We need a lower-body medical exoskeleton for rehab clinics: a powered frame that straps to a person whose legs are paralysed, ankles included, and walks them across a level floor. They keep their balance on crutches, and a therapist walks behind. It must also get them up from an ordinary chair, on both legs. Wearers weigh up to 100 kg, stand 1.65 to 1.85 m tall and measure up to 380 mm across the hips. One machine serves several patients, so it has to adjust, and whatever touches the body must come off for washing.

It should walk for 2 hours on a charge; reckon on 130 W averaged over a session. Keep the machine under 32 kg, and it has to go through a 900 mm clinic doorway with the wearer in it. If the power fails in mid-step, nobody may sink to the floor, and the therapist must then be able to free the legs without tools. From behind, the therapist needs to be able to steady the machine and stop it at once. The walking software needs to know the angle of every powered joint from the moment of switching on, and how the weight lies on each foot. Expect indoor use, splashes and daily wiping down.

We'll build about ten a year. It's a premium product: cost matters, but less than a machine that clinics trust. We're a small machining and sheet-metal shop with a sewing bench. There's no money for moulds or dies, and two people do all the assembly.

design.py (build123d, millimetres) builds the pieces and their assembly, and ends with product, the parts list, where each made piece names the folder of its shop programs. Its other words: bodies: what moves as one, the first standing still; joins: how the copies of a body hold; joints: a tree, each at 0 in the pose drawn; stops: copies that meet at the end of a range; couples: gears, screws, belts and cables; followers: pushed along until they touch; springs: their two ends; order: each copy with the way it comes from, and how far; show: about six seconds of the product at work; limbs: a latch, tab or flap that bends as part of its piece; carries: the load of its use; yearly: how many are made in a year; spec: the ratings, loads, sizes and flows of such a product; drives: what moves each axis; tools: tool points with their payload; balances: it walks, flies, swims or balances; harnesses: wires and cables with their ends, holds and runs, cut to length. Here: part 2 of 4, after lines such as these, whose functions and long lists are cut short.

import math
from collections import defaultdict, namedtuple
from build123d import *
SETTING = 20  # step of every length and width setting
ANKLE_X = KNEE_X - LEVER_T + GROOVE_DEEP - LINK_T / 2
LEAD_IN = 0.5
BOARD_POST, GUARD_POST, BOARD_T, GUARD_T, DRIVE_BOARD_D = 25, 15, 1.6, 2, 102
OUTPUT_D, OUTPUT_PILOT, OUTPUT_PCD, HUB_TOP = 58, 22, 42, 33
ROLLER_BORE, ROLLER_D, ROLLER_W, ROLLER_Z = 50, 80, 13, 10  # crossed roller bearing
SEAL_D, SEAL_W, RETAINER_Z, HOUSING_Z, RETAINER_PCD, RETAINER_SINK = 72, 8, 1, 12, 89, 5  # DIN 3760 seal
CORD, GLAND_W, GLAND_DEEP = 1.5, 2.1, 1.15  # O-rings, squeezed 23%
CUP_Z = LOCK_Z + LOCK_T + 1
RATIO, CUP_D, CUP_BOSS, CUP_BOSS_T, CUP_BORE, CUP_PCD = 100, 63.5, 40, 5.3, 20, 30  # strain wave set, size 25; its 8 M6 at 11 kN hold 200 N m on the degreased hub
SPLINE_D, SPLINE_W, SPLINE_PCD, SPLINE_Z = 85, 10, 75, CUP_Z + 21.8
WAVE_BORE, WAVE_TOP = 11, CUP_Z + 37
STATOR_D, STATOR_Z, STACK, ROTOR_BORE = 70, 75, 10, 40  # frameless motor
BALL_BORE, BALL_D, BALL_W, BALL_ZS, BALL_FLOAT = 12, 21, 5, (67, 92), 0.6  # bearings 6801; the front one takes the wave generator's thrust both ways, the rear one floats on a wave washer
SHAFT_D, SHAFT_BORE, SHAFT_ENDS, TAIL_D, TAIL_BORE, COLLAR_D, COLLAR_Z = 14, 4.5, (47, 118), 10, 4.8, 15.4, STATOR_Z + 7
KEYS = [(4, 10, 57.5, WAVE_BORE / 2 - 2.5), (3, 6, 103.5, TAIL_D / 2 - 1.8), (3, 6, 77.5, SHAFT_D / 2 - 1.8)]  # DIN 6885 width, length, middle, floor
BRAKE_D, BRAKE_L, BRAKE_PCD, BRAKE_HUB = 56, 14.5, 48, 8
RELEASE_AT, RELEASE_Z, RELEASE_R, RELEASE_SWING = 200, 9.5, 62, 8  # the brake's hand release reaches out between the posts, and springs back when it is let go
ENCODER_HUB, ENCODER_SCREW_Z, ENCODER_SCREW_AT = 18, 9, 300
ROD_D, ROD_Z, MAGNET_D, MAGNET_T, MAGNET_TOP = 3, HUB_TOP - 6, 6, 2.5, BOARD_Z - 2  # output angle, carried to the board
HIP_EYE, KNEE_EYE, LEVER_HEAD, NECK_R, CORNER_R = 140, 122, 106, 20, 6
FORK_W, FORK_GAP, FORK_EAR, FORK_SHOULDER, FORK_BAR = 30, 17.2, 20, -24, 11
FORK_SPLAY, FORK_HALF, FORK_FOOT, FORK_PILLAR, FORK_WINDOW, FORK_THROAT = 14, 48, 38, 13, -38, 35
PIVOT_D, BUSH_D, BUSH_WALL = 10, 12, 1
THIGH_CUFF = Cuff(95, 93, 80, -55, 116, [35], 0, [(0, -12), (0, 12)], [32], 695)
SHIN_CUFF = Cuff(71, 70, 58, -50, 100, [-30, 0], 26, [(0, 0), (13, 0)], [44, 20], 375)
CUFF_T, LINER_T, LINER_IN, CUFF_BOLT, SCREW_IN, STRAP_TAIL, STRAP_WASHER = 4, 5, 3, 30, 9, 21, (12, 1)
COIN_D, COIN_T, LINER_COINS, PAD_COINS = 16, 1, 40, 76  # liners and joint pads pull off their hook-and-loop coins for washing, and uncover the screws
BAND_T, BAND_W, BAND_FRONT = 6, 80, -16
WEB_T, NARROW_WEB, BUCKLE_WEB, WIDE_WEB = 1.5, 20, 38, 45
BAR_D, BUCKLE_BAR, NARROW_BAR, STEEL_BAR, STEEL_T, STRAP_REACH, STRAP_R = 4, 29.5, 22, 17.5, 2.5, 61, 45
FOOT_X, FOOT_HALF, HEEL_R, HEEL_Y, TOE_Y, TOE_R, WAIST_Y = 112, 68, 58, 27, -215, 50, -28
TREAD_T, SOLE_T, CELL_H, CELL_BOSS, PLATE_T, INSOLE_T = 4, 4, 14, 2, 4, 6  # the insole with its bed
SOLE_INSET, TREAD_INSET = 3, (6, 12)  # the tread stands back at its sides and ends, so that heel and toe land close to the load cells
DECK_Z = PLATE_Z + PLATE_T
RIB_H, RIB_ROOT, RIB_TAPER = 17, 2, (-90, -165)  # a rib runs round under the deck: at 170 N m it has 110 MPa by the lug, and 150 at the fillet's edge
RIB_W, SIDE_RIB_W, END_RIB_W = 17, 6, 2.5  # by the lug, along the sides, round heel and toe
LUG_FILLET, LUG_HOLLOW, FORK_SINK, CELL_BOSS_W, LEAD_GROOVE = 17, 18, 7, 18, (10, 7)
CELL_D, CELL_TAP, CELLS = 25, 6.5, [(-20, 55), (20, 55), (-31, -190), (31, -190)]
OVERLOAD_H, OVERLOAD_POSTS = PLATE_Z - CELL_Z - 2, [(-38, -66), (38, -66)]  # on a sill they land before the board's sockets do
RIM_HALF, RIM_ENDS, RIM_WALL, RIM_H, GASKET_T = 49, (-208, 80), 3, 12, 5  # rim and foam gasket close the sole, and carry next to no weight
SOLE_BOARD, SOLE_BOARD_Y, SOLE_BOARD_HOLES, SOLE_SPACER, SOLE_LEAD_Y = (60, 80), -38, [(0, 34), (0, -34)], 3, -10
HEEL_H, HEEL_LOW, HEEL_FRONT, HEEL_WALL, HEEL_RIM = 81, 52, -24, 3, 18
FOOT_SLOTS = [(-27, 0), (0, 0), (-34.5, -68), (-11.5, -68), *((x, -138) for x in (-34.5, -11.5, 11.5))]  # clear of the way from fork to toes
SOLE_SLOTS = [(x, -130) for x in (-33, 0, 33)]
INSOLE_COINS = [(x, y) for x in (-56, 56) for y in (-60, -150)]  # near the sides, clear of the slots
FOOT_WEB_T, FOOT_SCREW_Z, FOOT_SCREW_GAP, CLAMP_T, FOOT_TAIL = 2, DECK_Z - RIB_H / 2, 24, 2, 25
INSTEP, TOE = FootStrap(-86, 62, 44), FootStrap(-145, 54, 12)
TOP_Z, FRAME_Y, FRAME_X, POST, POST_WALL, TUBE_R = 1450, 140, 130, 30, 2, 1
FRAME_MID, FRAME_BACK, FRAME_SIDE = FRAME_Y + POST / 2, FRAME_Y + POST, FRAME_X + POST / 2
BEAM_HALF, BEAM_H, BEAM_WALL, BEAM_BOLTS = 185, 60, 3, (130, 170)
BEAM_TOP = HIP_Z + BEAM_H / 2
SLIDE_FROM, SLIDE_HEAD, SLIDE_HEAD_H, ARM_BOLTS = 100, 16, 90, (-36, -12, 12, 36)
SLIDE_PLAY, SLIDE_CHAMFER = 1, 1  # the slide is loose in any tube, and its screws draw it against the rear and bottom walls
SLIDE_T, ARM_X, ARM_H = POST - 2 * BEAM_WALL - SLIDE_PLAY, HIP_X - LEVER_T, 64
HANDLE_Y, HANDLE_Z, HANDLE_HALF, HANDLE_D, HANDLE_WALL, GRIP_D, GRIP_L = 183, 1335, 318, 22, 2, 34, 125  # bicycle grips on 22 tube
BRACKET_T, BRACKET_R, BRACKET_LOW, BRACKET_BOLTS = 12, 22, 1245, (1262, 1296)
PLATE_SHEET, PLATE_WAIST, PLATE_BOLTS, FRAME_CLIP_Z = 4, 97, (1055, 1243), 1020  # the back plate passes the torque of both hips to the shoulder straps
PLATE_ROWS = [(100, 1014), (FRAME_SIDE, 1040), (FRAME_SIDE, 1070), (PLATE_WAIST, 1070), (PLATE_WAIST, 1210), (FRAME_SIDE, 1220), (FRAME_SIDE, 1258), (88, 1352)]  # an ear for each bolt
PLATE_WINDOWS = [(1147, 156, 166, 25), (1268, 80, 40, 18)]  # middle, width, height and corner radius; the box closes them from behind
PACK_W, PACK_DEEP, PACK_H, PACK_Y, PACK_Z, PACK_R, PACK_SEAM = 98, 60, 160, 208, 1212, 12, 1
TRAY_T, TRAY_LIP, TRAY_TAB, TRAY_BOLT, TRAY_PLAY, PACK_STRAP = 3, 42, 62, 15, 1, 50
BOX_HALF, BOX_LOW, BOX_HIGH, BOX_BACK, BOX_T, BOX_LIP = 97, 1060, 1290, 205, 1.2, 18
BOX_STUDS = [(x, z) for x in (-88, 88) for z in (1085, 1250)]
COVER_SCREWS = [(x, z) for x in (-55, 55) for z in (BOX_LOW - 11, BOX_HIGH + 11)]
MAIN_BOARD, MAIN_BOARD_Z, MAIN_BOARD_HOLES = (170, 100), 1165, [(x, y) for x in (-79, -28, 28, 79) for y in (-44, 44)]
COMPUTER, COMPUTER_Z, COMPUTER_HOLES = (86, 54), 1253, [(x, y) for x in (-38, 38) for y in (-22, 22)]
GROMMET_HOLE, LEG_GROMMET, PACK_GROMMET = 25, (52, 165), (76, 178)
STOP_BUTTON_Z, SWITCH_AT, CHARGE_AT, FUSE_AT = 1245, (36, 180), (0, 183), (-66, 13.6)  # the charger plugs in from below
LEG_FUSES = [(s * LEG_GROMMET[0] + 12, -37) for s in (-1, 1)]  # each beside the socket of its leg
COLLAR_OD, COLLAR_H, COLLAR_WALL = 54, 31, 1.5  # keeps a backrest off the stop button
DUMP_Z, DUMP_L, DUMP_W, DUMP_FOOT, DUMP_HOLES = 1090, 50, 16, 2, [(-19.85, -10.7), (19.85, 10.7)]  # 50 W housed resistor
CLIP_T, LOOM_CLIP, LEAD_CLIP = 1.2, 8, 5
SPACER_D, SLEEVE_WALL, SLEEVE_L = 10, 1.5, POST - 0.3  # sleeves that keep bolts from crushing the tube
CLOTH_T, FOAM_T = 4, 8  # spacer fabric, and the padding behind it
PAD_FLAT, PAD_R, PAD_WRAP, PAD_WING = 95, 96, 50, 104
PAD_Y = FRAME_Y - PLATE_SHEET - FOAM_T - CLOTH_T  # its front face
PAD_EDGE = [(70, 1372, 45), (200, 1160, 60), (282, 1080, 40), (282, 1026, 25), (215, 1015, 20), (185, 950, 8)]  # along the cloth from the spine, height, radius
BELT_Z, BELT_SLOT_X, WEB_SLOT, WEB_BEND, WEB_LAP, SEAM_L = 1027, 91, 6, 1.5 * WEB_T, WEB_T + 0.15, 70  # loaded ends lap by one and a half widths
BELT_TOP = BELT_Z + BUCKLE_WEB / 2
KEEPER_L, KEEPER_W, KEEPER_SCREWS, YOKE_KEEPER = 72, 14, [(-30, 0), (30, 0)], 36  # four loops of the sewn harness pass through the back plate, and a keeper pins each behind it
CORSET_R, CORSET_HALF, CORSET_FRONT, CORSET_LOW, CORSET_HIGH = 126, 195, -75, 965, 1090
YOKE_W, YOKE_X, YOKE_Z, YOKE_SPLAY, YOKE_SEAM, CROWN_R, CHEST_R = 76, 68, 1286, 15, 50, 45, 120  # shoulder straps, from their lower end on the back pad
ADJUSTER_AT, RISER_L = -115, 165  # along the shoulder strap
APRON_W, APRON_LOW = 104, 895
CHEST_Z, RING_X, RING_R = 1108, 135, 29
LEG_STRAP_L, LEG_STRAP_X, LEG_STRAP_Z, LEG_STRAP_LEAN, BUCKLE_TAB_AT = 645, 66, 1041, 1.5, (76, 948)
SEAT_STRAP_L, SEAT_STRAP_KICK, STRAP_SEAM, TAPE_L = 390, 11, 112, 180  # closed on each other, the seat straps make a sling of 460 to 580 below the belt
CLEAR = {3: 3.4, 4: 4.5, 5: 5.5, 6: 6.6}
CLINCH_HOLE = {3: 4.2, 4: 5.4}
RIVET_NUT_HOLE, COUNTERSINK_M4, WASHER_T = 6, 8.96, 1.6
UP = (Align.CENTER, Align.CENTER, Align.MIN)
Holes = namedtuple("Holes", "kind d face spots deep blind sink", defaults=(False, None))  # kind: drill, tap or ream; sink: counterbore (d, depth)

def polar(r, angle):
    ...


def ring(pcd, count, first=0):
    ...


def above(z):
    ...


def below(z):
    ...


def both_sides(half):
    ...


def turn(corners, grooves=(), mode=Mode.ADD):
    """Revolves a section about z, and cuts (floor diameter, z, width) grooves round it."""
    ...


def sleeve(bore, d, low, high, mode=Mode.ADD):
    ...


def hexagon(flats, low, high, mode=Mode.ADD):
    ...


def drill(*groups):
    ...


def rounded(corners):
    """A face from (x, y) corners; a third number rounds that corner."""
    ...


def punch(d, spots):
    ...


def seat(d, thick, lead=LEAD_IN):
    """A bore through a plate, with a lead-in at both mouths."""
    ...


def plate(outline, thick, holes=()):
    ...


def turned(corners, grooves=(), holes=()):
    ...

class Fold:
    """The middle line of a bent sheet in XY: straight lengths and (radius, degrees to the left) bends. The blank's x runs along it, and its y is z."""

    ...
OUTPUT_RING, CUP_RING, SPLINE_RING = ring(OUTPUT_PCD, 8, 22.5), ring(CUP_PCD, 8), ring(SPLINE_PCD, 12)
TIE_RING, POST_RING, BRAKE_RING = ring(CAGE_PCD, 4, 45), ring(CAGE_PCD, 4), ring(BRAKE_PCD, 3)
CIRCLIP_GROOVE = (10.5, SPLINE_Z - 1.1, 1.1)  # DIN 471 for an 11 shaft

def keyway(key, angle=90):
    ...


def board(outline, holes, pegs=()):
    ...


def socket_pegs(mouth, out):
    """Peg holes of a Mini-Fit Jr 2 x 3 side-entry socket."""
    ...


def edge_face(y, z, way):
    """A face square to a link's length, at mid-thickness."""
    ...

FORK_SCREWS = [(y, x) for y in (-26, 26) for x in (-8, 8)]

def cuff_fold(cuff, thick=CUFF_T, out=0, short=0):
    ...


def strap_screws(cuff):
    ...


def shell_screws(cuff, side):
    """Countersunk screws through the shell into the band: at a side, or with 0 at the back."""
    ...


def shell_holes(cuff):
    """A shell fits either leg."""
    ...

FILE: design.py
def strap_holes(cuff):
    """For the straps' screws, countersunk from within like the band's."""
    return [shell_screws(cuff, side)._replace(spots=[(p.Y, -side * p.Z) for p in strap_screws(cuff)]) for side in (1, -1)]


def band_holes(cuff):
    return [Holes("tap", 4, holes.face.offset(-CUFF_T), holes.spots, BAND_T) for holes in shell_holes(cuff)[:len(cuff.band) + 1]]


def cuff_blank(cuff):
    fold = cuff_fold(cuff)
    with BuildSketch() as blank:
        add(fold.strip(cuff.high, 14))
        punch(11, [fold.flat(side * cuff.half, 0, s * CUFF_BOLT) for side in (1, -1) for s in (1, -1)])  # the heads of the band's bolts lie sunk in these
    return fold, blank.sketch


def cuff_shell(cuff):
    with BuildPart() as shell:
        add(bent(*cuff_blank(cuff)))
        with Locations(*[holes.face * Pos(*spot) for holes in shell_holes(cuff) + strap_holes(cuff) for spot in holes.spots]):
            CounterSinkHole(CLEAR[4] / 2, COUNTERSINK_M4 / 2, CUFF_T, 90)
    return shell.part


def liner_blank(cuff):
    fold = cuff_fold(cuff, LINER_T, -(CUFF_T + LINER_T) / 2 - 2 * COIN_T, LINER_IN)
    return fold, fold.strip(cuff.high - 2, 8)


def band_blank(cuff):
    """The aluminium band that backs a cuff: wide on the leg bar, and tapered with its bending moment. The shin's goes on round to the inboard strap."""
    x, y, r = (size + (CUFF_T + BAND_T) / 2 for size in cuff[:3])
    fold = Fold.square(BAND_T, [(x, BAND_FRONT), (x, y, r), *([(-x, y, r), (-x, BAND_FRONT)] if cuff.band[1:] else [(-10, y)])])
    half = [(u, wide / 2) for leg, wide in zip(fold.legs[::2], (BAND_W, *cuff.band)) for u in (leg.start, leg.end)]
    half = [(*half[0], 4), *half[1:-1], (*half[-1], 4)]
    with BuildSketch() as blank:
        add(rounded(half + [(u, -v, *r) for u, v, *r in half[::-1]]))
        punch(CLEAR[6], [fold.flat(x, 0, s * CUFF_BOLT) for s in (1, -1)])
    return fold, blank.sketch


def cuff_band(cuff):
    with BuildPart() as band:
        add(bent(*band_blank(cuff)))
        drill(*band_holes(cuff))
    return band.part


def bent(fold, blank):
    return fold.bend(blank)


def make_thigh_cuff():
    return cuff_shell(THIGH_CUFF)


def make_shin_cuff():
    return cuff_shell(SHIN_CUFF)


def make_thigh_liner():
    return bent(*liner_blank(THIGH_CUFF))


def make_shin_liner():
    return bent(*liner_blank(SHIN_CUFF))


def make_thigh_cuff_bracket():
    return cuff_band(THIGH_CUFF)


def make_shin_cuff_bracket():
    return cuff_band(SHIN_CUFF)


def eye(way):
    """Webbing turned back round a buckle's bar, and sewn to itself."""
    radius, ease, slope = (BAR_D + WEB_T) / 2, 10, 15
    cos, sin = polar(1, slope)
    return [(radius, way * (180 + slope)), (radius * (1 + cos) - ease * (1 - cos) - WEB_LAP) / sin, (ease, -way * slope), SEAM_L]


def u_turn(way, thick=WEB_T):
    return (BAR_D + thick) / 2, way * 180


def cuff_strap_blank(cuff, wide, bar):
    """From the cuff's side, where y = 0 at its first screw, to the buckle in front; the tail to let out lies back along it."""
    x = cuff.half + (CUFF_T + WEB_T) / 2
    front = x - STRAP_R - bar
    fold = Fold(WEB_T, (x, STRAP_TAIL), -90, [STRAP_TAIL + STRAP_REACH - STRAP_R, (STRAP_R, -90), front, u_turn(1), front, (STRAP_R + BAR_D + WEB_T, 90), 4])
    with BuildSketch() as blank:
        add(fold.strip(wide))
        punch(CLEAR[4], [(STRAP_TAIL - y, z) for y, z in cuff.screws])
    return fold, blank.sketch


def thigh_strap_blank():
    return cuff_strap_blank(THIGH_CUFF, BUCKLE_WEB, BUCKLE_BAR)


def make_thigh_strap():
    return bent(*thigh_strap_blank())


def shin_strap_blank():
    return cuff_strap_blank(SHIN_CUFF, NARROW_WEB, NARROW_BAR)


def make_shin_strap():
    return bent(*shin_strap_blank())


# ==== Feet

def sole_outline(side=0, end=0):
    heel, middle, half = HEEL_R - side, HEEL_Y + side - end, FOOT_HALF - side
    with BuildSketch() as sole:
        with Locations((0, middle)):
            Circle(heel)
        add(rounded(both_sides([(half, TOE_Y + end, TOE_R - side), (half, WAIST_Y + 6, 30), (heel, middle - 10, 30), (heel, middle)])))
    return sole.sketch


SOLE_BOARD_SCREWS = [(x, y + SOLE_BOARD_Y) for x, y in SOLE_BOARD_HOLES]
HEEL_SCREWS = [(0, HEEL_Y + HEEL_R - 11), (HEEL_R - 11, HEEL_FRONT + 14), (11 - HEEL_R, HEEL_FRONT + 14)]
FOOT_STRAP_SCREWS = [strap.y + t * FOOT_SCREW_GAP / 2 for strap in (INSTEP, TOE) for t in (1, -1)]
FORK_SPOTS = [(ANKLE_X - FOOT_X + x, y) for y, x in FORK_SCREWS]
SOLE_PLATE_HOLES = [Holes("tap", 3, above(SOLE_T), SOLE_BOARD_SCREWS, SOLE_T)]


def tread_outline():
    with BuildSketch() as tread:
        add(sole_outline(*TREAD_INSET))
        punch(11, CELLS + OVERLOAD_POSTS)
        punch(6, SOLE_BOARD_SCREWS)
    return tread.sketch


def make_tread():
    return plate(tread_outline(), TREAD_T)


def sole_plate_outline():
    with BuildSketch() as sole:
        add(sole_outline(SOLE_INSET, SOLE_INSET))
        punch(CLEAR[5], CELLS)
        punch(CLEAR[4], OVERLOAD_POSTS)
        add(foot_slots(SOLE_SLOTS), mode=Mode.SUBTRACT)
    return sole.sketch


def make_sole_plate():
    return plate(sole_plate_outline(), SOLE_T, SOLE_PLATE_HOLES)


def rim_outline():
    with BuildSketch() as rim:
        add(rounded(both_sides([(RIM_HALF, RIM_ENDS[0], 18), (RIM_HALF, RIM_ENDS[1], RIM_HALF - 1)])))
        offset(amount=-RIM_WALL, mode=Mode.SUBTRACT)
    return rim.sketch


def make_sole_rim():
    lead = Holes("drill", LEAD_CLIP + 0.5, Plane.YZ.offset(RIM_HALF), [(SOLE_LEAD_Y, RIM_H / 2)], RIM_WALL)  # the loom is sealed in it with silicone
    return plate(rim_outline(), RIM_H, [lead])


def make_sole_gasket():
    return plate(rim_outline(), GASKET_T)


LUG_REACH = ANKLE_X - FOOT_X + FORK_W / 2


def foot_plate_outline():
    with BuildSketch() as deck:
        add(sole_outline())
        root = -FORK_FOOT - 2 * LUG_FILLET
        add(rounded([(0, root), (FOOT_HALF, root), (FOOT_HALF, -FORK_FOOT, LUG_FILLET), (LUG_REACH, -FORK_FOOT, 2), (LUG_REACH, FORK_FOOT, 2), (0, FORK_FOOT)]))  # the lug under the ankle fork
        fillet(deck.vertices().sort_by_distance((HEEL_R, FORK_FOOT, 0))[0], LUG_FILLET)
    return deck.sketch


def foot_hollow():
    """Within the rib: the sole's rim stands up into it."""
    outer, side, heel, front, rear = FOOT_HALF - RIB_W, FOOT_HALF - SIDE_RIB_W, HEEL_R - END_RIB_W, TOE_Y + END_RIB_W, HEEL_Y + HEEL_R - END_RIB_W
    return rounded([(outer, rear, outer), (outer, RIB_TAPER[0], 60), (side, RIB_TAPER[1], 30), (side, front, 42), (-side, front, 42), (-side, -10, 30), (-heel, HEEL_Y - 10, 30), (-heel, rear, 54)])


def lug_hollow():
    return rounded([(x, y, 9) for x, ys in ((FOOT_HALF, 1), (LUG_REACH + 10, -1)) for y in (-LUG_HOLLOW, LUG_HOLLOW)[::ys]])


def cell_bosses():
    with BuildSketch() as bosses:
        for x, y in CELLS[1::2]:
            SlotCenterPoint((0, y), (x, y), CELL_BOSS_W)
    return bosses.sketch


def foot_slots(spots=FOOT_SLOTS):
    with BuildSketch() as slots:
        with Locations(*spots):
            SlotOverall(58, 17, rotation=90)  # closed by the insole's bed or the tread
    return slots.sketch


def foot_plate_holes(s=1):
    """s: the side of the lug."""
    return [Holes("drill", CLEAR[5], above(PLATE_T + CELL_BOSS), CELLS, PLATE_T + CELL_BOSS), Holes("tap", 4, below(0), HEEL_SCREWS, PLATE_T),
            Holes("drill", CLEAR[5], above(RIB_H), [(s * x, y) for x, y in FORK_SPOTS], RIB_H, sink=(10, FORK_SINK))]


def foot_strap_holes(s=1):
    """At half the rib's height, where bending does not strain it."""
    outer, inner = (Plane((t * FOOT_HALF, 0, RIB_H / 2), x_dir=(0, 1, 0), z_dir=(t, 0, 0)) for t in (s, -s))
    spots = [(y, 0) for y in FOOT_STRAP_SCREWS]
    return [Holes("tap", 4, outer, spots[:2], 7.5, True), Holes("tap", 4, outer, spots[2:], 2 * SIDE_RIB_W), Holes("tap", 4, inner, spots, SIDE_RIB_W)]


def make_right_foot_plate():
    """Lies on its deck, with the rib up."""
    wide, deep = LEAD_GROOVE
    with BuildPart() as hollow:
        extrude(above(PLATE_T) * foot_hollow(), RIB_H)
        extrude(cell_bosses(), PLATE_T + RIB_H, mode=Mode.SUBTRACT)
        fillet(hollow.faces().sort_by(Axis.Z)[0].edges(), RIB_ROOT)
        extrude(above(PLATE_T + CELL_BOSS) * foot_hollow(), RIB_H)
    with BuildPart() as piece:
        extrude(foot_plate_outline(), RIB_H)
        add(hollow.part, mode=Mode.SUBTRACT)
        extrude(above(PLATE_T) * lug_hollow(), RIB_H, mode=Mode.SUBTRACT)
        extrude(foot_slots(), PLATE_T, mode=Mode.SUBTRACT)
        with BuildSketch(Plane.YZ), Locations((SOLE_LEAD_Y, RIB_H)):
            SlotOverall(2 * deep, wide, rotation=90)  # the loom's way into the sole
        extrude(amount=LUG_REACH, mode=Mode.SUBTRACT)
        drill(*foot_plate_holes(), *foot_strap_holes())
    return piece.part


def make_foot_plate():
    return mirror(make_right_foot_plate(), Plane.YZ)


def heel_shape(radius, front=HEEL_FRONT):
    with BuildSketch() as heel:
        with Locations((0, HEEL_Y)):
            Circle(radius)
            Rectangle(2 * radius, HEEL_Y - front, align=(Align.CENTER, Align.MAX))
    return heel.sketch


def insole_outline():
    with BuildSketch() as insole:
        add(rounded(both_sides([(FOOT_HALF - 1, TOE_Y + 1, TOE_R - 1), (FOOT_HALF - 1, -FORK_HALF, 4), (HEEL_R, HEEL_FRONT - 1, 4)])))
        add(heel_shape(HEEL_R - HEEL_RIM - 0.5, WAIST_Y))
        punch(12, CELLS)
    return insole.sketch


def make_insole():
    return plate(insole_outline(), INSOLE_T - 2 * COIN_T)


def insole_bed_outline():
    with BuildSketch() as bed:
        add(insole_outline())
        punch(COIN_D + 1, INSOLE_COINS)
    return bed.sketch


def make_insole_bed():
    """As thick as a closed pair of coins, so that they don't press on the foot."""
    return plate(insole_bed_outline(), 2 * COIN_T)


def make_heel_cup():
    rear = HEEL_Y + HEEL_R + 1
    with BuildPart() as cup:
        extrude(heel_shape(HEEL_R), HEEL_H)
        extrude(above(INSOLE_T) * heel_shape(HEEL_R - HEEL_WALL), HEEL_H, mode=Mode.SUBTRACT)
        extrude(heel_shape(HEEL_R - HEEL_RIM), INSOLE_T, mode=Mode.SUBTRACT)
        side = rounded([(HEEL_FRONT, 0), (rear, 0), (rear, HEEL_H - 1), (HEEL_Y + 10, HEEL_H - 1, 60), (HEEL_FRONT, HEEL_LOW, 20)])
        extrude(Plane.YZ * side, HEEL_R + 1, both=True, mode=Mode.INTERSECT)
        with Locations(*[(x, y, INSOLE_T) for x, y in HEEL_SCREWS]):
            CounterSinkHole(CLEAR[4] / 2, COUNTERSINK_M4 / 2, INSOLE_T, 90)
    return cup.part


def foot_strap_fold(strap):
    """From the side of the foot plate up to the buckle; the tail to let out lies back over it."""
    path = [RIB_H + INSOLE_T, (40, 10), strap.rise, (28, 80)]
    start = (FOOT_HALF + FOOT_WEB_T / 2, DECK_Z - RIB_H)
    arch = Fold(FOOT_WEB_T, start, 90, path)
    crown = arch.plane(arch.legs[-1], 1).origin
    top, (radius, angle) = crown.X - BUCKLE_BAR, path[-1]
    return Fold(FOOT_WEB_T, start, 90, [*path, top, u_turn(-1, FOOT_WEB_T), top, (radius + BAR_D + FOOT_WEB_T, -angle), FOOT_TAIL])


def foot_strap_blank(strap):
    """Wide only beside the foot. The last 42 before the buckle run through it, so that the instep's arch closes from 245 to 165."""
    fold = foot_strap_fold(strap)
    rise = fold.legs[2]
    half = [(0, strap.wide / 2, 3), (rise.start, strap.wide / 2), (rise.end, BUCKLE_WEB / 2), (fold.length, BUCKLE_WEB / 2, 2)]
    with BuildSketch() as blank:
        add(rounded(half + [(u, -v, *r) for u, v, *r in half[::-1]]))
        punch(CLEAR[4], [(RIB_H / 2, s * FOOT_SCREW_GAP / 2) for s in (1, -1)])
    return fold, blank.sketch


def make_instep_strap():
    return bent(*foot_strap_blank(INSTEP))


def make_toe_strap():
    return bent(*foot_strap_blank(TOE))


def strap_clamp_outline():
    with BuildSketch() as clamp:
        RectangleRounded(14, 2 * FOOT_SCREW_GAP, 4)
        punch(CLEAR[4], [(0, s * FOOT_SCREW_GAP / 2) for s in (1, -1)])
    return clamp.sketch


def make_strap_clamp():
    return plate(strap_clamp_outline(), CLAMP_T)


def make_sole_board():
    return board(RectangleRounded(*SOLE_BOARD, 3), SOLE_BOARD_HOLES)


# ==== Back frame: welded square tube

def box_tube(plane, wide, high, wall, length):
    with BuildSketch(plane) as tube:
        RectangleRounded(wide, high, TUBE_R)
        Rectangle(wide - 2 * wall, high - 2 * wall, mode=Mode.SUBTRACT)
    extrude(tube.sketch, length)


TUBE_FRONT = Plane.XZ.offset(POST / 2)
BEAM_HOLES = [Holes("drill", CLEAR[6], face, [(s * x, y) for s in (1, -1) for x in BEAM_BOLTS], BEAM_WALL)
              for face, y in ((Plane((0, POST / 2, 0), x_dir=(-1, 0, 0), z_dir=(0, 1, 0)), 0), (below(-BEAM_H / 2), SLIDE_PLAY / 2))]
UPRIGHT_HOLES = [Holes("drill", SPACER_D + 0.2, TUBE_FRONT, [(0, z) for z in PLATE_BOLTS], POST),
                 Holes("drill", SPACER_D + 0.2, Plane.YZ.offset(POST / 2), [(0, z) for z in (PACK_Z - TRAY_BOLT, PACK_Z + TRAY_BOLT, *BRACKET_BOLTS)], POST),
                 Holes("drill", RIVET_NUT_HOLE, TUBE_FRONT, [(0, FRAME_CLIP_Z)], POST)]


def make_pelvis_beam():
    with BuildPart() as beam:
        box_tube(Plane.YZ.offset(-BEAM_HALF), POST, BEAM_H, BEAM_WALL, 2 * BEAM_HALF)
        drill(*BEAM_HOLES)
    return beam.part


def make_upright():
    with BuildPart() as post:
        box_tube(above(BEAM_TOP), POST, POST, POST_WALL, TOP_Z - BEAM_TOP)
        split(bisect_by=Plane((0, 0, TOP_Z - POST / 2), z_dir=(1, 0, -1)))
        drill(*UPRIGHT_HOLES)
    return post.part


def make_crush_sleeve():
    with BuildPart() as tube:
        sleeve(SPACER_D - 2 * SLEEVE_WALL, SPACER_D, 0, SLEEVE_L)
    return tube.part


def make_top_bar():
    with BuildPart() as bar:
        box_tube(Plane.YZ.offset(-FRAME_SIDE), POST, POST, POST_WALL, 2 * FRAME_SIDE)
        for s in (1, -1):
            split(bisect_by=Plane((s * FRAME_X, 0, 0), z_dir=(-s, 0, 1)))
    return bar.part


SLIDE_ROW = range(BEAM_BOLTS[0] - SETTING, BEAM_BOLTS[1] + 1, SETTING)
SLIDE_LOW = BEAM_WALL - BEAM_H / 2
SLIDE_HOLES = [Holes("tap", 6, above(SLIDE_T), [(x, 0) for x in SLIDE_ROW], SLIDE_T)]
SLIDE_END_HOLES = [Holes("tap", 6, Plane((ARM_X, 0, SLIDE_T / 2), x_dir=(0, 1, 0), z_dir=(1, 0, 0)), [(y, 0) for y in ARM_BOLTS], SLIDE_HEAD + 2, True),
                   Holes("tap", 6, edge_face(SLIDE_LOW, SLIDE_T / 2, -1), [(x, 0) for x in SLIDE_ROW], 13, True)]


def slide_outline():
    neck = ARM_X - SLIDE_HEAD
    top, bottom = ([(SLIDE_FROM, y, 3), (neck, y, 5.5), (neck, s * SLIDE_HEAD_H / 2, 3), (ARM_X, s * SLIDE_HEAD_H / 2, 2)] for s, y in ((1, -SLIDE_LOW - SLIDE_PLAY), (-1, SLIDE_LOW)))
    return rounded(top + bottom[::-1])


def slide_window():
    with BuildSketch() as window:
        with Locations(((SLIDE_ROW[0] + SLIDE_ROW[-1]) / 2, 14)):
            SlotOverall(68, 14)
    return window.sketch


def make_pelvis_slide():
    with BuildPart() as slide:
        extrude(slide_outline(), SLIDE_T)
        chamfer(slide.faces().filter_by(Axis.Z).edges(), SLIDE_CHAMFER)
        extrude(slide_window(), SLIDE_T, mode=Mode.SUBTRACT)
        drill(*SLIDE_HOLES, *SLIDE_END_HOLES)
    return slide.part


def make_handle_bar():
    with BuildPart() as bar:
        sleeve(HANDLE_D - 2 * HANDLE_WALL, HANDLE_D, -HANDLE_HALF, HANDLE_HALF)
    return bar.part


BRACKET_BORE = HANDLE_D + 0.2
BRACKET_HOLES = [Holes("drill", CLEAR[6], above(BRACKET_T), [(FRAME_MID - HANDLE_Y, z - HANDLE_Z) for z in BRACKET_BOLTS], BRACKET_T)]
BRACKET_SET_HOLES = [Holes("tap", 6, Plane((BRACKET_R, 0, BRACKET_T / 2), z_dir=(1, 0, 0)), [(0, 0)], BRACKET_R - HANDLE_D / 2 + 1)]


def handle_bracket_outline():
    front, rear, low = FRAME_Y - HANDLE_Y + 1, FRAME_BACK - HANDLE_Y - 1, BRACKET_LOW - HANDLE_Z
    return rounded([(front, low, CORNER_R), (rear, low, CORNER_R), (rear, -40, NECK_R), (BRACKET_R, -14, 16), (BRACKET_R, BRACKET_R, 16), (front, BRACKET_R, 16)])


def make_handle_bracket():
    with BuildPart() as bracket:
        extrude(handle_bracket_outline(), BRACKET_T)
        seat(BRACKET_BORE, BRACKET_T)
        drill(*BRACKET_HOLES, *BRACKET_SET_HOLES)
    return bracket.part


YOKE_ANCHORS = [Pos(s * YOKE_X, YOKE_Z) * Rot(0, 0, s * YOKE_SPLAY) * Pos(0, YOKE_KEEPER) for s in (1, -1)]
LEG_ANCHORS = [Pos(s * LEG_STRAP_X, LEG_STRAP_Z) * Rot(0, 0, -s * LEG_STRAP_LEAN) for s in (1, -1)]
KEEPER_SPOTS = [anchor * Pos(*spot) for anchor in YOKE_ANCHORS + LEG_ANCHORS for spot in KEEPER_SCREWS]


def web_slots(belt=True):
    """Slots in the padding for the shoulder webbing and the waist belt, about the spine."""
    with BuildSketch() as slots:
        with Locations(*YOKE_ANCHORS), GridLocations(0, KEEPER_W + WEB_SLOT, 1, 2):
            SlotCenterToCenter(WIDE_WEB, WEB_SLOT)
        if belt:
            with Locations((BELT_SLOT_X, BELT_Z), (-BELT_SLOT_X, BELT_Z)):
                SlotCenterToCenter(BUCKLE_WEB, WEB_SLOT, rotation=90)
    return slots.sketch


def back_plate_outline():
    with BuildSketch() as back:
        add(rounded(both_sides([(x, z, 8) for x, z in PLATE_ROWS])))
        with Locations(*YOKE_ANCHORS, *LEG_ANCHORS):
            RectangleRounded(WIDE_WEB + 2, KEEPER_W + 10, 4, mode=Mode.SUBTRACT)
        punch(CLINCH_HOLE[4], KEEPER_SPOTS)
        punch(CLEAR[6], [(s * FRAME_X, z) for s in (1, -1) for z in PLATE_BOLTS])
        punch(4, BOX_STUDS)  # clinch studs M4
        for z, *size in PLATE_WINDOWS:
            with Locations((0, z)):
                RectangleRounded(*size, mode=Mode.SUBTRACT)
    return back.sketch


def keeper_outline():
    with BuildSketch() as keeper:
        SlotOverall(KEEPER_L, KEEPER_W)
        punch(CLEAR[4], KEEPER_SCREWS)
    return keeper.sketch


def make_harness_keeper():
    return plate(keeper_outline(), PLATE_SHEET)


def make_back_plate():
    return plate(back_plate_outline(), PLATE_SHEET)


def tray_blank():
    """A channel round the pack, with a tab that reaches forward to the upright."""
    x, y, r = TRAY_T / 2, (PACK_H + TRAY_PLAY + TRAY_T) / 2, 1.5 * TRAY_T
    fold = Fold.square(TRAY_T, [(TRAY_LIP, -y), (x, -y, r), (x, y, r), (TRAY_LIP, y)])
    half, middle, bolts = PACK_DEEP / 2 - 2, fold.length / 2, PACK_Y - FRAME_MID
    with BuildSketch() as blank:
        add(Pos(middle, 0) * rounded(both_sides([(middle, -half, 8), (middle, half, 8), (TRAY_TAB / 2, half, 4), (TRAY_TAB / 2, bolts + 12, 6)])))
        punch(CLEAR[6], [(middle + s * TRAY_BOLT, bolts) for s in (1, -1)])
        with Locations((middle, -2)), GridLocations(72, 0, 2, 1):
            RectangleRounded(52, 32, 10, mode=Mode.SUBTRACT)
    return fold, blank.sketch


def make_battery_tray():
    return bent(*tray_blank())


def battery_strap_blank():
    """Hook-and-loop strap round pack and tray; its ends lap at the rear."""
    inner, outer, y, tight, wide = -WEB_T / 2, TRAY_T + PACK_W + WEB_T / 2, (PACK_DEEP + WEB_T) / 2, 2 + WEB_T / 2, PACK_R + WEB_T / 2
    lap = y + WEB_T + 0.15
    fold = Fold.square(WEB_T, [(25, y), (outer, y, wide), (outer, -y, wide), (inner, -y, tight), (inner, lap, tight), (75, lap)])
    return fold, fold.strip(NARROW_WEB)


def make_battery_strap():
    return bent(*battery_strap_blank())


BOX_POSTS = [(x, y + MAIN_BOARD_Z) for x, y in MAIN_BOARD_HOLES] + [(x, y + COMPUTER_Z) for x, y in COMPUTER_HOLES]
DUMP_SCREWS = [(-x, y + DUMP_Z) for x, y in DUMP_HOLES]


def box_blank():
    """A hat section, with x to the rear, y up and z across the back."""
    half, r = BOX_T / 2, 1.5 * BOX_T
    floor, rim, low, high = FRAME_Y + half, BOX_BACK - half, BOX_LOW + half, BOX_HIGH - half
    fold = Fold.square(BOX_T, [(rim, BOX_LOW - BOX_LIP), (rim, low, r), (floor, low, r), (floor, high, r), (rim, high, r), (rim, BOX_HIGH + BOX_LIP)])
    with BuildSketch() as blank:
        add(fold.strip(2 * BOX_HALF, 3))
        punch(CLEAR[4], [fold.flat(floor, z, x) for x, z in BOX_STUDS])
        punch(CLINCH_HOLE[3], [fold.flat(floor, z, x) for x, z in BOX_POSTS + DUMP_SCREWS] + [fold.flat(rim, z, x) for x, z in COVER_SCREWS])
        punch(GROMMET_HOLE, [fold.flat(y, z, s * x) for (x, y), z in ((LEG_GROMMET, low), (PACK_GROMMET, high)) for s in (1, -1)])
        for d, (x, y), z in ((20, SWITCH_AT, high), (12.2, CHARGE_AT, low)):  # rocker switch, GX12 socket
            punch(d, [fold.flat(y, z, x)])
    return fold, blank.sketch


def make_electronics_box():
    return bent(*box_blank())


def box_cover_blank():
    x, y, middle = BOX_HALF + 2 * BOX_T, BOX_BACK + BOX_T / 2, (BOX_LOW + BOX_HIGH) / 2
    fold = Fold.square(BOX_T, [(x, FRAME_Y + 1), (x, y, 1.5 * BOX_T), (-x, y, 1.5 * BOX_T), (-x, FRAME_Y + 1)])
    with BuildSketch() as blank:
        add(Pos(0, middle) * fold.strip(BOX_HIGH - BOX_LOW + 2 * BOX_LIP, BOX_LIP))
        punch(CLEAR[3], [fold.flat(at, y, z) for at, z in COVER_SCREWS])
        punch(16.2, [fold.flat(0, y, STOP_BUTTON_Z)])
    return fold, blank.sketch


def make_box_cover():
    return bent(*box_cover_blank())


def make_main_board():
    pegs = [socket_pegs((s * LEG_GROMMET[0], -MAIN_BOARD[1] / 2), -90) for s in (1, -1)]
    return board(RectangleRounded(*MAIN_BOARD, 3), MAIN_BOARD_HOLES, [*pegs, (2.4, [FUSE_AT, *LEG_FUSES])])



def back_pad_blank():
    wing = Fold(CLOTH_T, (PAD_FLAT, PAD_Y + CLOTH_T / 2), 0, [(PAD_R, -PAD_WRAP), PAD_WING])
    tip = wing.plane(wing.legs[-1], 1).origin
    fold = Fold(CLOTH_T, (-tip.X, tip.Y), PAD_WRAP, [PAD_WING, (PAD_R, -PAD_WRAP), 2 * PAD_FLAT, (PAD_R, -PAD_WRAP), PAD_WING])
    with BuildSketch() as blank:
        add(Pos(fold.length / 2, 0) * rounded(both_sides(PAD_EDGE)))
        add(Pos(fold.length / 2, 0) * web_slots(), mode=Mode.SUBTRACT)
    return fold, blank.sketch


def make_back_pad():
    return bent(*back_pad_blank())


def back_cushion_outline():
    with BuildSketch() as cushion:
        add(rounded(both_sides([(BELT_SLOT_X - WEB_SLOT / 2, z, 20) for z in (BELT_TOP + WEB_SLOT, PLATE_ROWS[-1][1])])))
        add(web_slots(belt=False), mode=Mode.SUBTRACT)
        punch(9, KEEPER_SPOTS)
    return cushion.sketch


def make_back_cushion():
    return plate(back_cushion_outline(), FOAM_T)


CORSET_SIDE, CORSET_BACK, CORSET_CORNER = CORSET_HALF - CLOTH_T / 2, PAD_Y - CLOTH_T / 2, 56


def corset_blank():
    front = CORSET_FRONT + CLOTH_T / 2
    fold = Fold.square(CLOTH_T, both_sides([(4, front), (CORSET_SIDE, front, CORSET_CORNER), (CORSET_SIDE, CORSET_BACK, CORSET_R)]))
    return fold, Pos(0, (CORSET_LOW + CORSET_HIGH) / 2) * fold.strip(CORSET_HIGH - CORSET_LOW, 15)


def make_corset():
    return bent(*corset_blank())


BELT_Y, RISER_Y = (CORSET_FRONT - CLOTH_T - (k + 0.5) * WEB_T for k in range(2))  # layers of webbing in front of the apron
CHEST_Y = RISER_Y - WEB_LAP - WEB_T
LEG_STRAP_Y, BELT_BACK, LEG_LAP_Y = (PAD_Y + CLOTH_T + (k + 0.5) * WEB_T for k in range(3))  # and behind the back pad
KEEPER_BACK, KEEPER_TURN = FRAME_Y + PLATE_SHEET + WEB_T / 2, KEEPER_W + WEB_LAP + 1

BELT_SIDE, BELT_INSIDE, QUARTER = CORSET_HALF + WEB_T / 2, PAD_Y - WEB_T, 71  # between pad and corset the belt cuts each rear quarter at 45 degrees, and carries a seat strap there


def keeper_loop(down, up):
    """Webbing that comes down at one y, passes round a keeper, and goes up again at another."""
    return [(WEB_BEND, 90), KEEPER_BACK - down - 2 * WEB_BEND, (WEB_BEND, -90), KEEPER_TURN - 2 * WEB_BEND, (WEB_BEND, -90), KEEPER_BACK - up - 2 * WEB_BEND, (WEB_BEND, -90)]


def waist_belt_blank():
    """One length, from behind the back pad round the corset to the buckle. With its tails let out it closes round 1200."""
    corner, front, blend = CORSET_CORNER + (CLOTH_T + WEB_T) / 2, CORSET_SIDE - CORSET_CORNER - BUCKLE_BAR, CORSET_CORNER * math.tan(math.pi / 8)
    through = [(WEB_BEND, -90), BELT_BACK - BELT_INSIDE - 2 * WEB_BEND, (WEB_BEND, 90), BELT_SIDE - QUARTER - blend - BELT_SLOT_X - WEB_BEND]
    quarter = [(CORSET_CORNER, -45), math.sqrt(2) * QUARTER - 2 * blend, (CORSET_CORNER, -45), BELT_INSIDE - QUARTER - blend - BELT_Y - corner]
    path = [*through, *quarter, (corner, -90), front, u_turn(1), front, (corner + BAR_D + WEB_T, 10), 4]
    half = Fold(WEB_T, (BELT_SLOT_X - WEB_BEND, BELT_BACK), 0, path)
    tip, last = half.plane(half.legs[-1], 1).origin, half.legs[-1]
    fold = Fold(WEB_T, (-tip.X, tip.Y), -last.heading - last.angle, [*path[::-1], 2 * (BELT_SLOT_X - WEB_BEND), *path])
    return fold, fold.strip(BUCKLE_WEB)


def make_waist_belt():
    return bent(*waist_belt_blank())


YOKE_BACK, YOKE_FRONT = PAD_Y - WEB_T / 2 - WEB_LAP, RISER_Y + 1  # the middle of the shoulder webbing
YOKE_SLOPE = (YOKE_BACK - YOKE_FRONT - CROWN_R * (1 + math.sqrt(0.5)) - CHEST_R * (1 - math.sqrt(0.5))) / math.sqrt(0.5)


def shoulder_fold(thick, inset, rear, front):
    """Under the webbing: up the back, over the shoulder and down the chest; x is to the rear, y up."""
    return Fold(thick, (YOKE_BACK - inset, YOKE_SEAM - rear), 90, [rear, (CROWN_R - inset, 135), YOKE_SLOPE, (CHEST_R - inset, 45), front])


def shoulder_webbing_blank():
    """Looped round its keeper and bar-tacked to itself; in front it locks in the adjuster, with 220 to let out."""
    low, high, tight = YOKE_KEEPER - KEEPER_TURN / 2, YOKE_KEEPER + KEEPER_TURN / 2, 2 * WEB_BEND
    start = Vector(YOKE_BACK - CROWN_R, YOKE_SEAM) + Vector(*polar(CROWN_R + WEB_LAP, 75))
    loop = [4, (CROWN_R + WEB_LAP, -75), YOKE_SEAM - high - WEB_BEND, *keeper_loop(YOKE_BACK + WEB_LAP, YOKE_BACK), YOKE_SEAM - low - WEB_BEND]
    down, over, bar = shoulder_fold(WEB_T, 0, 1, 1).legs[-1].at.Y - ADJUSTER_AT, 6.5, 5.5
    lock = [down + bar - WEB_BEND, (WEB_BEND, -90), over - tight, (WEB_BEND, -90), 2 * bar - tight, (WEB_BEND, -90), over - WEB_LAP - tight, (WEB_BEND, 90), down - bar - WEB_BEND]
    fold = Fold(WEB_T, start - Vector(*polar(loop[0], -15)), -15, [*loop, (CROWN_R, 135), YOKE_SLOPE, (CHEST_R, 45), *lock, (CHEST_R + WEB_LAP, -45), YOKE_SLOPE])
    return fold, fold.strip(WIDE_WEB)


def make_shoulder_webbing():
    return bent(*shoulder_webbing_blank())


def shoulder_strap_blank():
    fold = shoulder_fold(CLOTH_T, (WEB_T + CLOTH_T) / 2, YOKE_SEAM, 140)
    return fold, fold.strip(YOKE_W, 20)


def make_shoulder_strap():
    return bent(*shoulder_strap_blank())


def shoulder_pad_blank():
    fold = shoulder_fold(FOAM_T, CLOTH_T + (WEB_T + FOAM_T) / 2, 16, 16)
    return fold, fold.strip(YOKE_W - 6, 14)


def make_shoulder_pad():
    return bent(*shoulder_pad_blank())


def apron_outline():
    return rounded(both_sides([(APRON_W / 2 - 22, APRON_LOW, 20), (APRON_W / 2, CORSET_LOW, 60), (APRON_W / 2, CORSET_HIGH + 30, 25)]))


def make_apron():
    return plate(apron_outline(), CLOTH_T)


def chest_strap_blank():
    """From the tail to let out, round the buckle's bar, to the eye of the D-ring."""
    reach, (radius, _) = RING_X - BUCKLE_BAR, u_turn(1)
    tail = Fold(WEB_T, (0, 0), 180, [(radius, 178), reach])
    tip = tail.plane(tail.legs[-1], 1).origin
    fold = Fold(WEB_T, (tip.X, tip.Y), 178, [reach, (radius, -178), reach, *eye(-1)])
    return fold, fold.strip(WIDE_WEB)


def make_chest_strap():
    return bent(*chest_strap_blank())


def buckle_tab_blank():
    """Hung over the waist belt and sewn through it, with the buckle in an eye below."""
    long = BELT_TOP - BUCKLE_TAB_AT[1]
    fold = Fold(WEB_T, (SEAM_L - long, -BAR_D - WEB_T), 180, [SEAM_L, u_turn(-1), long, *eye(-1)])
    return fold, fold.strip(WIDE_WEB)


def make_buckle_tab():
    return bent(*buckle_tab_blank())


def riser_blank():
    fold = Fold(WEB_T, (-RISER_L, 0), 0, [RISER_L, *eye(-1)])
    return fold, fold.strip(WIDE_WEB)


def make_riser():
    return bent(*riser_blank())


def leg_strap_blank():
    """Its loop holds both the keeper and the waist belt, and is sewn through the belt and below it; x runs down from the keeper."""
    lap = LEG_STRAP_Z - BELT_TOP + BUCKLE_WEB + SEAM_L
    fold = Fold(WEB_T, (lap, -LEG_LAP_Y), 180, [lap - KEEPER_TURN / 2 - WEB_BEND, *keeper_loop(LEG_LAP_Y, LEG_STRAP_Y), LEG_STRAP_L])
    return fold, fold.strip(WIDE_WEB)


def make_leg_strap():
    return bent(*leg_strap_blank())


def seat_strap_blank():
    """Hung over the waist belt and sewn to itself below it; open, it lies behind the thigh cuff. x runs down from the belt's top, and y outward."""
    lap = Fold(WEB_T, (0, -WEB_T), 180, [(WEB_BEND, -181.5), BUCKLE_WEB + SEAM_L])
    tip = lap.plane(lap.legs[-1], 1).origin
    fold = Fold(WEB_T, (tip.X, tip.Y), 178.5, [BUCKLE_WEB + SEAM_L, (WEB_BEND, 181.5), STRAP_SEAM, (STRAP_R, SEAT_STRAP_KICK), SEAT_STRAP_L - STRAP_SEAM])
    return fold, fold.strip(WIDE_WEB)


def make_seat_strap():
    return bent(*seat_strap_blank())


def make_tape():
    return plate(RectangleRounded(TAPE_L, WIDE_WEB, 2), WEB_T)


def steel_buckle_outline():
    with BuildSketch() as frame:
        RectangleRounded(2 * STEEL_BAR + 3.5, WIDE_WEB + 17, 7)
        with GridLocations(STEEL_BAR + 2, 0, 2, 1):
            RectangleRounded(STEEL_BAR - 5.5, WIDE_WEB + 1, 1, mode=Mode.SUBTRACT)
    return frame.sketch


def make_steel_buckle():
    return plate(steel_buckle_outline(), STEEL_T)


RING_GAP, RING_CORNER = 0.4, 6
RING_HALF = [RING_R - RING_CORNER - RING_GAP / 2, (RING_CORNER, 90), 8]
RING_PATH = [*RING_HALF, (RING_R, 180), *RING_HALF[::-1]]


def make_d_ring():
    fold = Fold(BAR_D, (0, -RING_GAP / 2), -90, RING_PATH)
    with BuildPart() as d_ring:
        for leg in fold.legs:
            with BuildSketch(Plane(leg.at, x_dir=(0, 0, 1), z_dir=polar(1, leg.heading))):
                Circle(BAR_D / 2)
            if leg.angle:
                revolve(axis=Axis(fold.centre(leg), (0, 0, 1)), revolution_arc=leg.angle)
            else:
                extrude(amount=leg.end - leg.start)
    return d_ring.part



def roller_ring(d, side):
    pitch, vee, middle = 64.3 + side * 0.5, 3.4, ROLLER_W / 2
    return turned([(pitch, 0), (d, 0, 0.6), (d, ROLLER_W, 0.6), (pitch, ROLLER_W), (pitch, middle + vee), (71.4 + side * 0.2, middle), (pitch, middle - vee)])


def make_roller_bearing_outer_ring():
    return roller_ring(ROLLER_D, 1)


def make_roller_bearing_inner_ring():
    return roller_ring(ROLLER_BORE, -1)


def make_ball_bearing_outer_ring():
    return turned([(15.1, 0.3), (18.1, 0.3), (18.1, 0), (BALL_D, 0, 0.3), (BALL_D, BALL_W, 0.3), (18.1, BALL_W), (18.1, BALL_W - 0.3), (15.1, BALL_W - 0.3)])


def make_ball_bearing_inner_ring():
    return turned([(BALL_BORE, 0, 0.3), (14.9, 0), (14.9, BALL_W), (BALL_BORE, BALL_W, 0.3)])


def make_shaft_seal():
    return turned([(OUTPUT_D + 2, 0), (SEAL_D, 0), (SEAL_D, SEAL_W, LEAD_IN), (SEAL_D - 3, SEAL_W), (SEAL_D - 3, 1.5), (OUTPUT_D + 5, 1.5), (OUTPUT_D + 4, 7), (OUTPUT_D + 1.5, 7), (OUTPUT_D - 0.4, 5.5)])


def make_o_ring(bore):
    with BuildPart() as o_ring:
        Torus((bore + CORD) / 2, CORD / 2)
    return o_ring.part


def make_circular_spline():
    return turned([(CUP_D + 0.1, 0), (SPLINE_D, 0, 0.8), (SPLINE_D, SPLINE_W, 0.8), (CUP_D + 0.1, SPLINE_W)], holes=[Holes("drill", CLEAR[4], above(SPLINE_W), SPLINE_RING, SPLINE_W)])


def make_flexspline():
    d, wall, low = 0.993 * CUP_D, 0.012 * CUP_D, CUP_Z - SPLINE_Z
    cup = [(CUP_BORE, low), (CUP_BOSS, low), (CUP_BOSS, low + wall / 2), (d - 8 * wall, low + wall / 2), (d - wall, low + 4 * wall), (d - wall, -wall), (d, 0), (d, SPLINE_W), (d - 3 * wall, SPLINE_W),
           (d - 3 * wall, low + 4.5 * wall), (d - 9 * wall, low + 1.5 * wall), (CUP_BOSS, low + 1.5 * wall), (CUP_BOSS, low + CUP_BOSS_T), (CUP_BORE, low + CUP_BOSS_T)]
    return turned(cup, holes=[Holes("drill", CLEAR[6], above(low + CUP_BOSS_T), CUP_RING, CUP_BOSS_T)])


def make_wave_generator():
    top, cam = WAVE_TOP - SPLINE_Z, SPLINE_W - 0.3
    with BuildPart() as plug:
        turn([(WAVE_BORE, 0), (CUP_D - 3.2, 0, LEAD_IN), (CUP_D - 3.2, cam), (25, cam), (25, top), (WAVE_BORE, top, 0.2)])
        sleeve(48.5, 55.5, SPLINE_W / 2, SPLINE_W, Mode.SUBTRACT)  # between the races of its thin bearing
        with Locations(*[(x, y, SPLINE_W / 2) for x, y in ring(52, 23)]):
            Sphere(2.2)
        keyway(KEYS[0])
    return plug.part


def make_key(wide, long):
    return plate(SlotOverall(long, wide), wide)


def make_circlip():
    inner = CIRCLIP_GROOVE[0] / 2
    with BuildSketch() as clip:
        Circle(inner + 1.6)
        with Locations((0, -inner - 1)):
            RectangleRounded(9, 4.4, 1)
        Circle(inner, mode=Mode.SUBTRACT)
        Rectangle(2.4, 2 * inner, align=(Align.CENTER, Align.MAX), mode=Mode.SUBTRACT)
        punch(1.5, [(s * 2.9, -inner - 1.5) for s in (1, -1)])
    return plate(clip.sketch, 1)


def make_motor_stator():
    with BuildPart() as stator:
        turn([(53.6, -5, 1.5), (66, -5, 1.5), (66, 0), (STATOR_D, 0, 0.2), (STATOR_D, STACK), (66, STACK), (66, STACK + 6.2), (53.6, STACK + 6.2), (53.6, STACK), (51, STACK), (51, 0), (53.6, 0)])
        with PolarLocations(25.5, 18):
            Box(2.4, 1.2, STACK, align=UP, mode=Mode.SUBTRACT)  # slot mouths
    return stator.part


def make_motor_rotor():
    with BuildPart() as rotor:
        turn([(ROTOR_BORE, -2), (49.8, -2), (49.8, STACK + 2), (ROTOR_BORE, STACK + 2)])
        with Locations((0, 0, -2)), PolarLocations(24.9, 20):
            Box(5.4, 0.5, STACK + 4, align=UP, mode=Mode.SUBTRACT)  # between the magnets
    return rotor.part


RELEASE = Pos(0, 0, RELEASE_Z) * Rot(0, 0, RELEASE_AT)  # the lever lies along its x, and rocks about its y


def make_brake_body():
    with BuildPart() as body:
        turn([(18, 0), (BRAKE_D, 0), (BRAKE_D, BRAKE_L, LEAD_IN), (18, BRAKE_L), (18, 4.1), (43, 4.1), (43, 1.4), (18, 1.4)], [(BRAKE_D - 2, 5.5, 0.5)])
        drill(Holes("drill", 3.2, above(BRAKE_L), BRAKE_RING, BRAKE_L))
        with Locations(RELEASE), GridLocations(0, BRAKE_D, 1, 2):
            Cylinder(1.5, 4, rotation=(90, 0, 0), mode=Mode.SUBTRACT)
    return body.part


def make_brake_lever():
    with BuildPart() as lever:
        with BuildSketch():
            Circle(BRAKE_D / 2 + 3)
            with Locations((-3, 0)):
                Rectangle(BRAKE_D, 2 * BRAKE_D, align=(Align.MAX, Align.CENTER), mode=Mode.SUBTRACT)
            with Locations((RELEASE_R / 2, 0)):
                SlotOverall(RELEASE_R, 7)
            Circle(BRAKE_D / 2 + 1, mode=Mode.SUBTRACT)
        extrude(amount=1.75, both=True)
        with GridLocations(0, BRAKE_D, 1, 2):
            Cylinder(1.48, 3.9, rotation=(90, 0, 0))
    return lever.part


def make_brake_disc():
    with BuildPart() as disc:
        sleeve(TAIL_D, 16, 1, BRAKE_HUB)
        sleeve(TAIL_D, 41, 1.5, 4)
        keyway(KEYS[1])
    return disc.part


ENCODER_HOLES = [Holes("tap", 3, Plane((ENCODER_HUB / 2, 0, ENCODER_SCREW_Z), z_dir=(1, 0, 0)), [(0, 0)], (ENCODER_HUB - TAIL_D) / 2 + 0.5)]


def make_encoder_ring():
    return turned([(TAIL_D, 0, 0.3), (14, 0), (14, 7), (ENCODER_HUB, 7), (ENCODER_HUB, 12.5), (26, 12.5), (26, 15.2), (TAIL_D, 15.2)], holes=ENCODER_HOLES)


def make_sensor_magnet():
    return turned([(0, 0), (MAGNET_D, 0, 0.2), (MAGNET_D, MAGNET_T, 0.2), (0, MAGNET_T)])


def make_standoff(long):
    with BuildPart() as post:
        turn([(0, -6), (3, -6, 0.3), (3, -0.75), (2.35, -0.75), (2.35, 0), (6.5, 0, 0.45), (6.5, long, 0.45), (3, long), (3, long - 6), (0, long - 6)])
        hexagon(5.5, -6, long, Mode.INTERSECT)
    return post.part


def make_sleeve(bore, d, long):
    with BuildPart() as piece:
        sleeve(bore, d, 0, long)
    return piece.part


def screw(d, long, head, key):
    top = head[-1][1]
    with BuildPart() as piece:
        turn([(0, -long), (d, -long, 0.1 * d), *head, (0, top)])
        hexagon(key, top - 0.4 * d, top, Mode.SUBTRACT)
    return piece.part


def make_cap_screw(d, long):
    head, key = {3: (5.5, 2.5), 4: (7, 3), 5: (8.5, 4), 6: (10, 5)}[d]
    return screw(d, long, [(d, 0), (head, 0), (head, d, 0.1 * d)], key)


def make_button_screw(d, long):
    head, key = {3: (5.7, 2), 4: (7.6, 2.5), 5: (9.5, 3), 6: (10.5, 4)}[d]
    return screw(d, long, [(d, 0), (head, 0), (head, 0.08 * d), (0.9 * head, 0.22 * d), (0.46 * head, 0.55 * d)], key)


def make_countersunk_screw(d, long):
    return screw(d, long, [(d, -0.62 * d), (2.24 * d, 0)], 2.5)


def make_set_screw(d, long):
    return screw(d, long, [(d, 0)], d / 2)


def make_nut(d, flats, high, collar=0):
    with BuildPart() as nut:
        turn([(d, 0), (1.16 * flats, 0, 0.1 * d), (1.16 * flats, high, 0.1 * d), (d, high)])
        hexagon(flats, 0, high, Mode.INTERSECT)
        if collar:
            turn([(d, high), (0.94 * flats, high), (0.8 * flats, high + collar), (d, high + collar)])
    return nut.part


def make_dowel(d, long):
    return turned([(0, 0), (d, 0, 0.1 * d), (d, long, 0.1 * d), (0, long)])


def make_clinch_stud():
    return turned([(0, 0), (4, 0), (4, 12, LEAD_IN), (0, 12)])


def make_clinch_nut(d, body, high):
    return turned([(d, -0.9), (CLINCH_HOLE[d], -0.9), (CLINCH_HOLE[d], 0), (body, 0), (body, high), (d, high)])


def make_rivet_nut():
    return turned([(4, -10), (RIVET_NUT_HOLE, -10, 0.4), (RIVET_NUT_HOLE, 0), (9, 0), (9, 1), (4.7, 1), (4.7, -5.5), (4, -5.5)])  # setting folds a collar behind the wall


def make_ankle_bush():
    return turned([(PIVOT_D, -6), (BUSH_D, -6, LEAD_IN), (BUSH_D, 0), (18, 0), (18, BUSH_WALL), (PIVOT_D, BUSH_WALL, 0.3)])


def make_load_cell():
    return turned([(0, CELL_TAP), (5, CELL_TAP), (5, 0), (CELL_D, 0, LEAD_IN), (CELL_D, CELL_H - 2, LEAD_IN), (16, CELL_H - 2), (16, CELL_H), (5, CELL_H), (5, CELL_H - CELL_TAP), (0, CELL_H - CELL_TAP)])


def clip_centre(d):
    """A P-clip's cable, seen from its screw."""
    return -d / 2 - 8, 0, d / 2 + CLIP_T


def make_p_clip(d):
    x, _, z = clip_centre(d)
    with BuildPart() as clip:
        with BuildSketch(Plane.XZ):
            with Locations((x, 0)):
                Rectangle(5 - x, 2 * CLIP_T, align=Align.MIN)
            with Locations((x, z)):
                Circle(z)
                Circle(d / 2, mode=Mode.SUBTRACT)
        extrude(amount=5, both=True)
        Hole(2.2)
    return clip.part


def make_buckle(web, bar):
    """Side-release buckle, closed, about the middle of its two bars."""
    with BuildPart() as buckle:
        with BuildSketch():
            RectangleRounded(2 * bar - 12, web + 5.5, 3)
            with Locations((-3, web / 2 + 3), (-3, -web / 2 - 3)):
                Ellipse(bar / 3, bar / 5, mode=Mode.SUBTRACT)  # finger bays
        extrude(amount=4.25, both=True)
        chamfer(buckle.faces().filter_by(Axis.Z).edges(), 0.8)
        with GridLocations(0, web + 3.2, 1, 2):
            Box(2 * bar + BAR_D + 0.4, 2.2, BAR_D + 0.6)
        with GridLocations(2 * bar, 0, 2, 1):
            Cylinder(BAR_D / 2, web + 3, rotation=(90, 0, 0))
        with Locations((11, 0, 4.25), (11, 0, -4.25)):
            Box(0.6, 2 * web, 1, mode=Mode.SUBTRACT)  # where plug and socket meet
    return buckle.part


def make_grip():
    ribs = [(GRIP_D - 2, z, 1.5) for z in range(14, GRIP_L - 10, 8)]
    return turned([(HANDLE_D + 0.1, 0), (GRIP_D + 4, 0, 1), (GRIP_D + 4, 6, 1), (GRIP_D, 6), (GRIP_D, GRIP_L - 7), (GRIP_D + 3, GRIP_L - 7, 1), (GRIP_D + 3, GRIP_L, 2), (0, GRIP_L), (0, GRIP_L - 4), (HANDLE_D + 0.1, GRIP_L - 4)], ribs)


def make_battery_pack():
    with BuildPart() as pack:
        Box(PACK_W, PACK_DEEP, PACK_H)
        fillet(pack.edges(), PACK_R)
        with BuildSketch(Plane.XZ):  # the seam between the halves of its case
            RectangleRounded(PACK_W + PACK_SEAM, PACK_H + PACK_SEAM, PACK_R)
            RectangleRounded(PACK_W - PACK_SEAM, PACK_H - PACK_SEAM, PACK_R - PACK_SEAM / 2, mode=Mode.SUBTRACT)
        extrude(amount=PACK_SEAM / 2, both=True, mode=Mode.SUBTRACT)
    return pack.part


COMPUTER_SOCKET = (-18, -18, BOARD_T + 7)


def make_computer():
    with BuildPart() as computer:
        add(board(rounded([(x * COMPUTER[0] / 2, y * COMPUTER[1] / 2, 3) for x, y in ((-1, -1), (1, -1), (1, 1), (-1, 1))]), COMPUTER_HOLES))
        for x, y, size in ((0, 4, (15, 15, 2)), (-24, 8, (14, 18, 2.5)), (32, 0, (21, 16, 13.5)), (*COMPUTER_SOCKET[:2], (12.4, 5.8, 7))):  # processor, radio, network socket, JST XH socket
            with Locations((x, y, BOARD_T)):
                Box(*size, align=UP)
    return computer.part


def make_grommet():
    return turned([(19, -BOX_T - 2, 0.5), (30, -BOX_T - 2, 0.8), (30, 2, 0.8), (19, 2, 0.5)], [(GROMMET_HOLE, -BOX_T, BOX_T)])


def make_dump_resistor():
    with BuildPart() as resistor:
        Box(DUMP_L, DUMP_W, DUMP_W, align=UP)
        with Locations(*DUMP_HOLES):
            Box(10, 8, DUMP_FOOT, align=UP)
        with Locations((0, 0, DUMP_W)), GridLocations(0, 3.5, 1, 4):
            Box(DUMP_L, 1.5, 3, mode=Mode.SUBTRACT)
        drill(Holes("drill", 3.2, above(DUMP_FOOT), DUMP_HOLES, DUMP_FOOT))
    return resistor.part


def make_stop_collar():
    with BuildPart() as collar:
        turn([(16.2, 0), (COLLAR_OD, 0, LEAD_IN), (COLLAR_OD, COLLAR_H, LEAD_IN), (COLLAR_OD - 4, COLLAR_H, LEAD_IN), (COLLAR_OD - 4, COLLAR_WALL), (16.2, COLLAR_WALL)])
        with Locations((0, 0, 10)):
            Box(COLLAR_OD, 28, COLLAR_H, align=UP, mode=Mode.SUBTRACT)  # for the fingers that twist the button free
    return collar.part


def make_stop_button_body():
    with BuildPart() as body:
        turn([(0, -22), (14.5, -22), (14.5, -10), (16, -10), (16, 0), (20, 0), (20, 5, 1), (13.4, 5), (13.4, 0.2), (0, 0.2)])
        with Locations((4, 0, -25), (-4, 0, -25)):
            Box(0.5, 2.8, 6)
    return body.part


def make_stop_button_head():
    with BuildPart() as head:
        turn([(0, 4.2), (13.2, 4.2), (13.2, 13), (30, 13, 1), (30, 27), (0, 27)])
        fillet(head.edges().group_by(Axis.Z)[-1], 7)
    return head.part


def make_power_switch():
    with BuildPart() as switch:
        turn([(0, -14), (19.7, -14), (19.7, 0), (23, 0), (23, 2, 1), (16.6, 2), (16.6, 4.5, 1), (0, 4.5)])
        with BuildSketch(Plane.XZ):
            Polygon((9, -BOX_T), (-9, -BOX_T), (-10.5, -BOX_T), (-9, -12), (9, -12), (10.5, -BOX_T), align=None)  # sprung wings
        extrude(amount=2, both=True)
        with Locations((0, 3.5, -18), (0, -3.5, -18)):
            Box(4.8, 0.8, 8)
    return switch.part
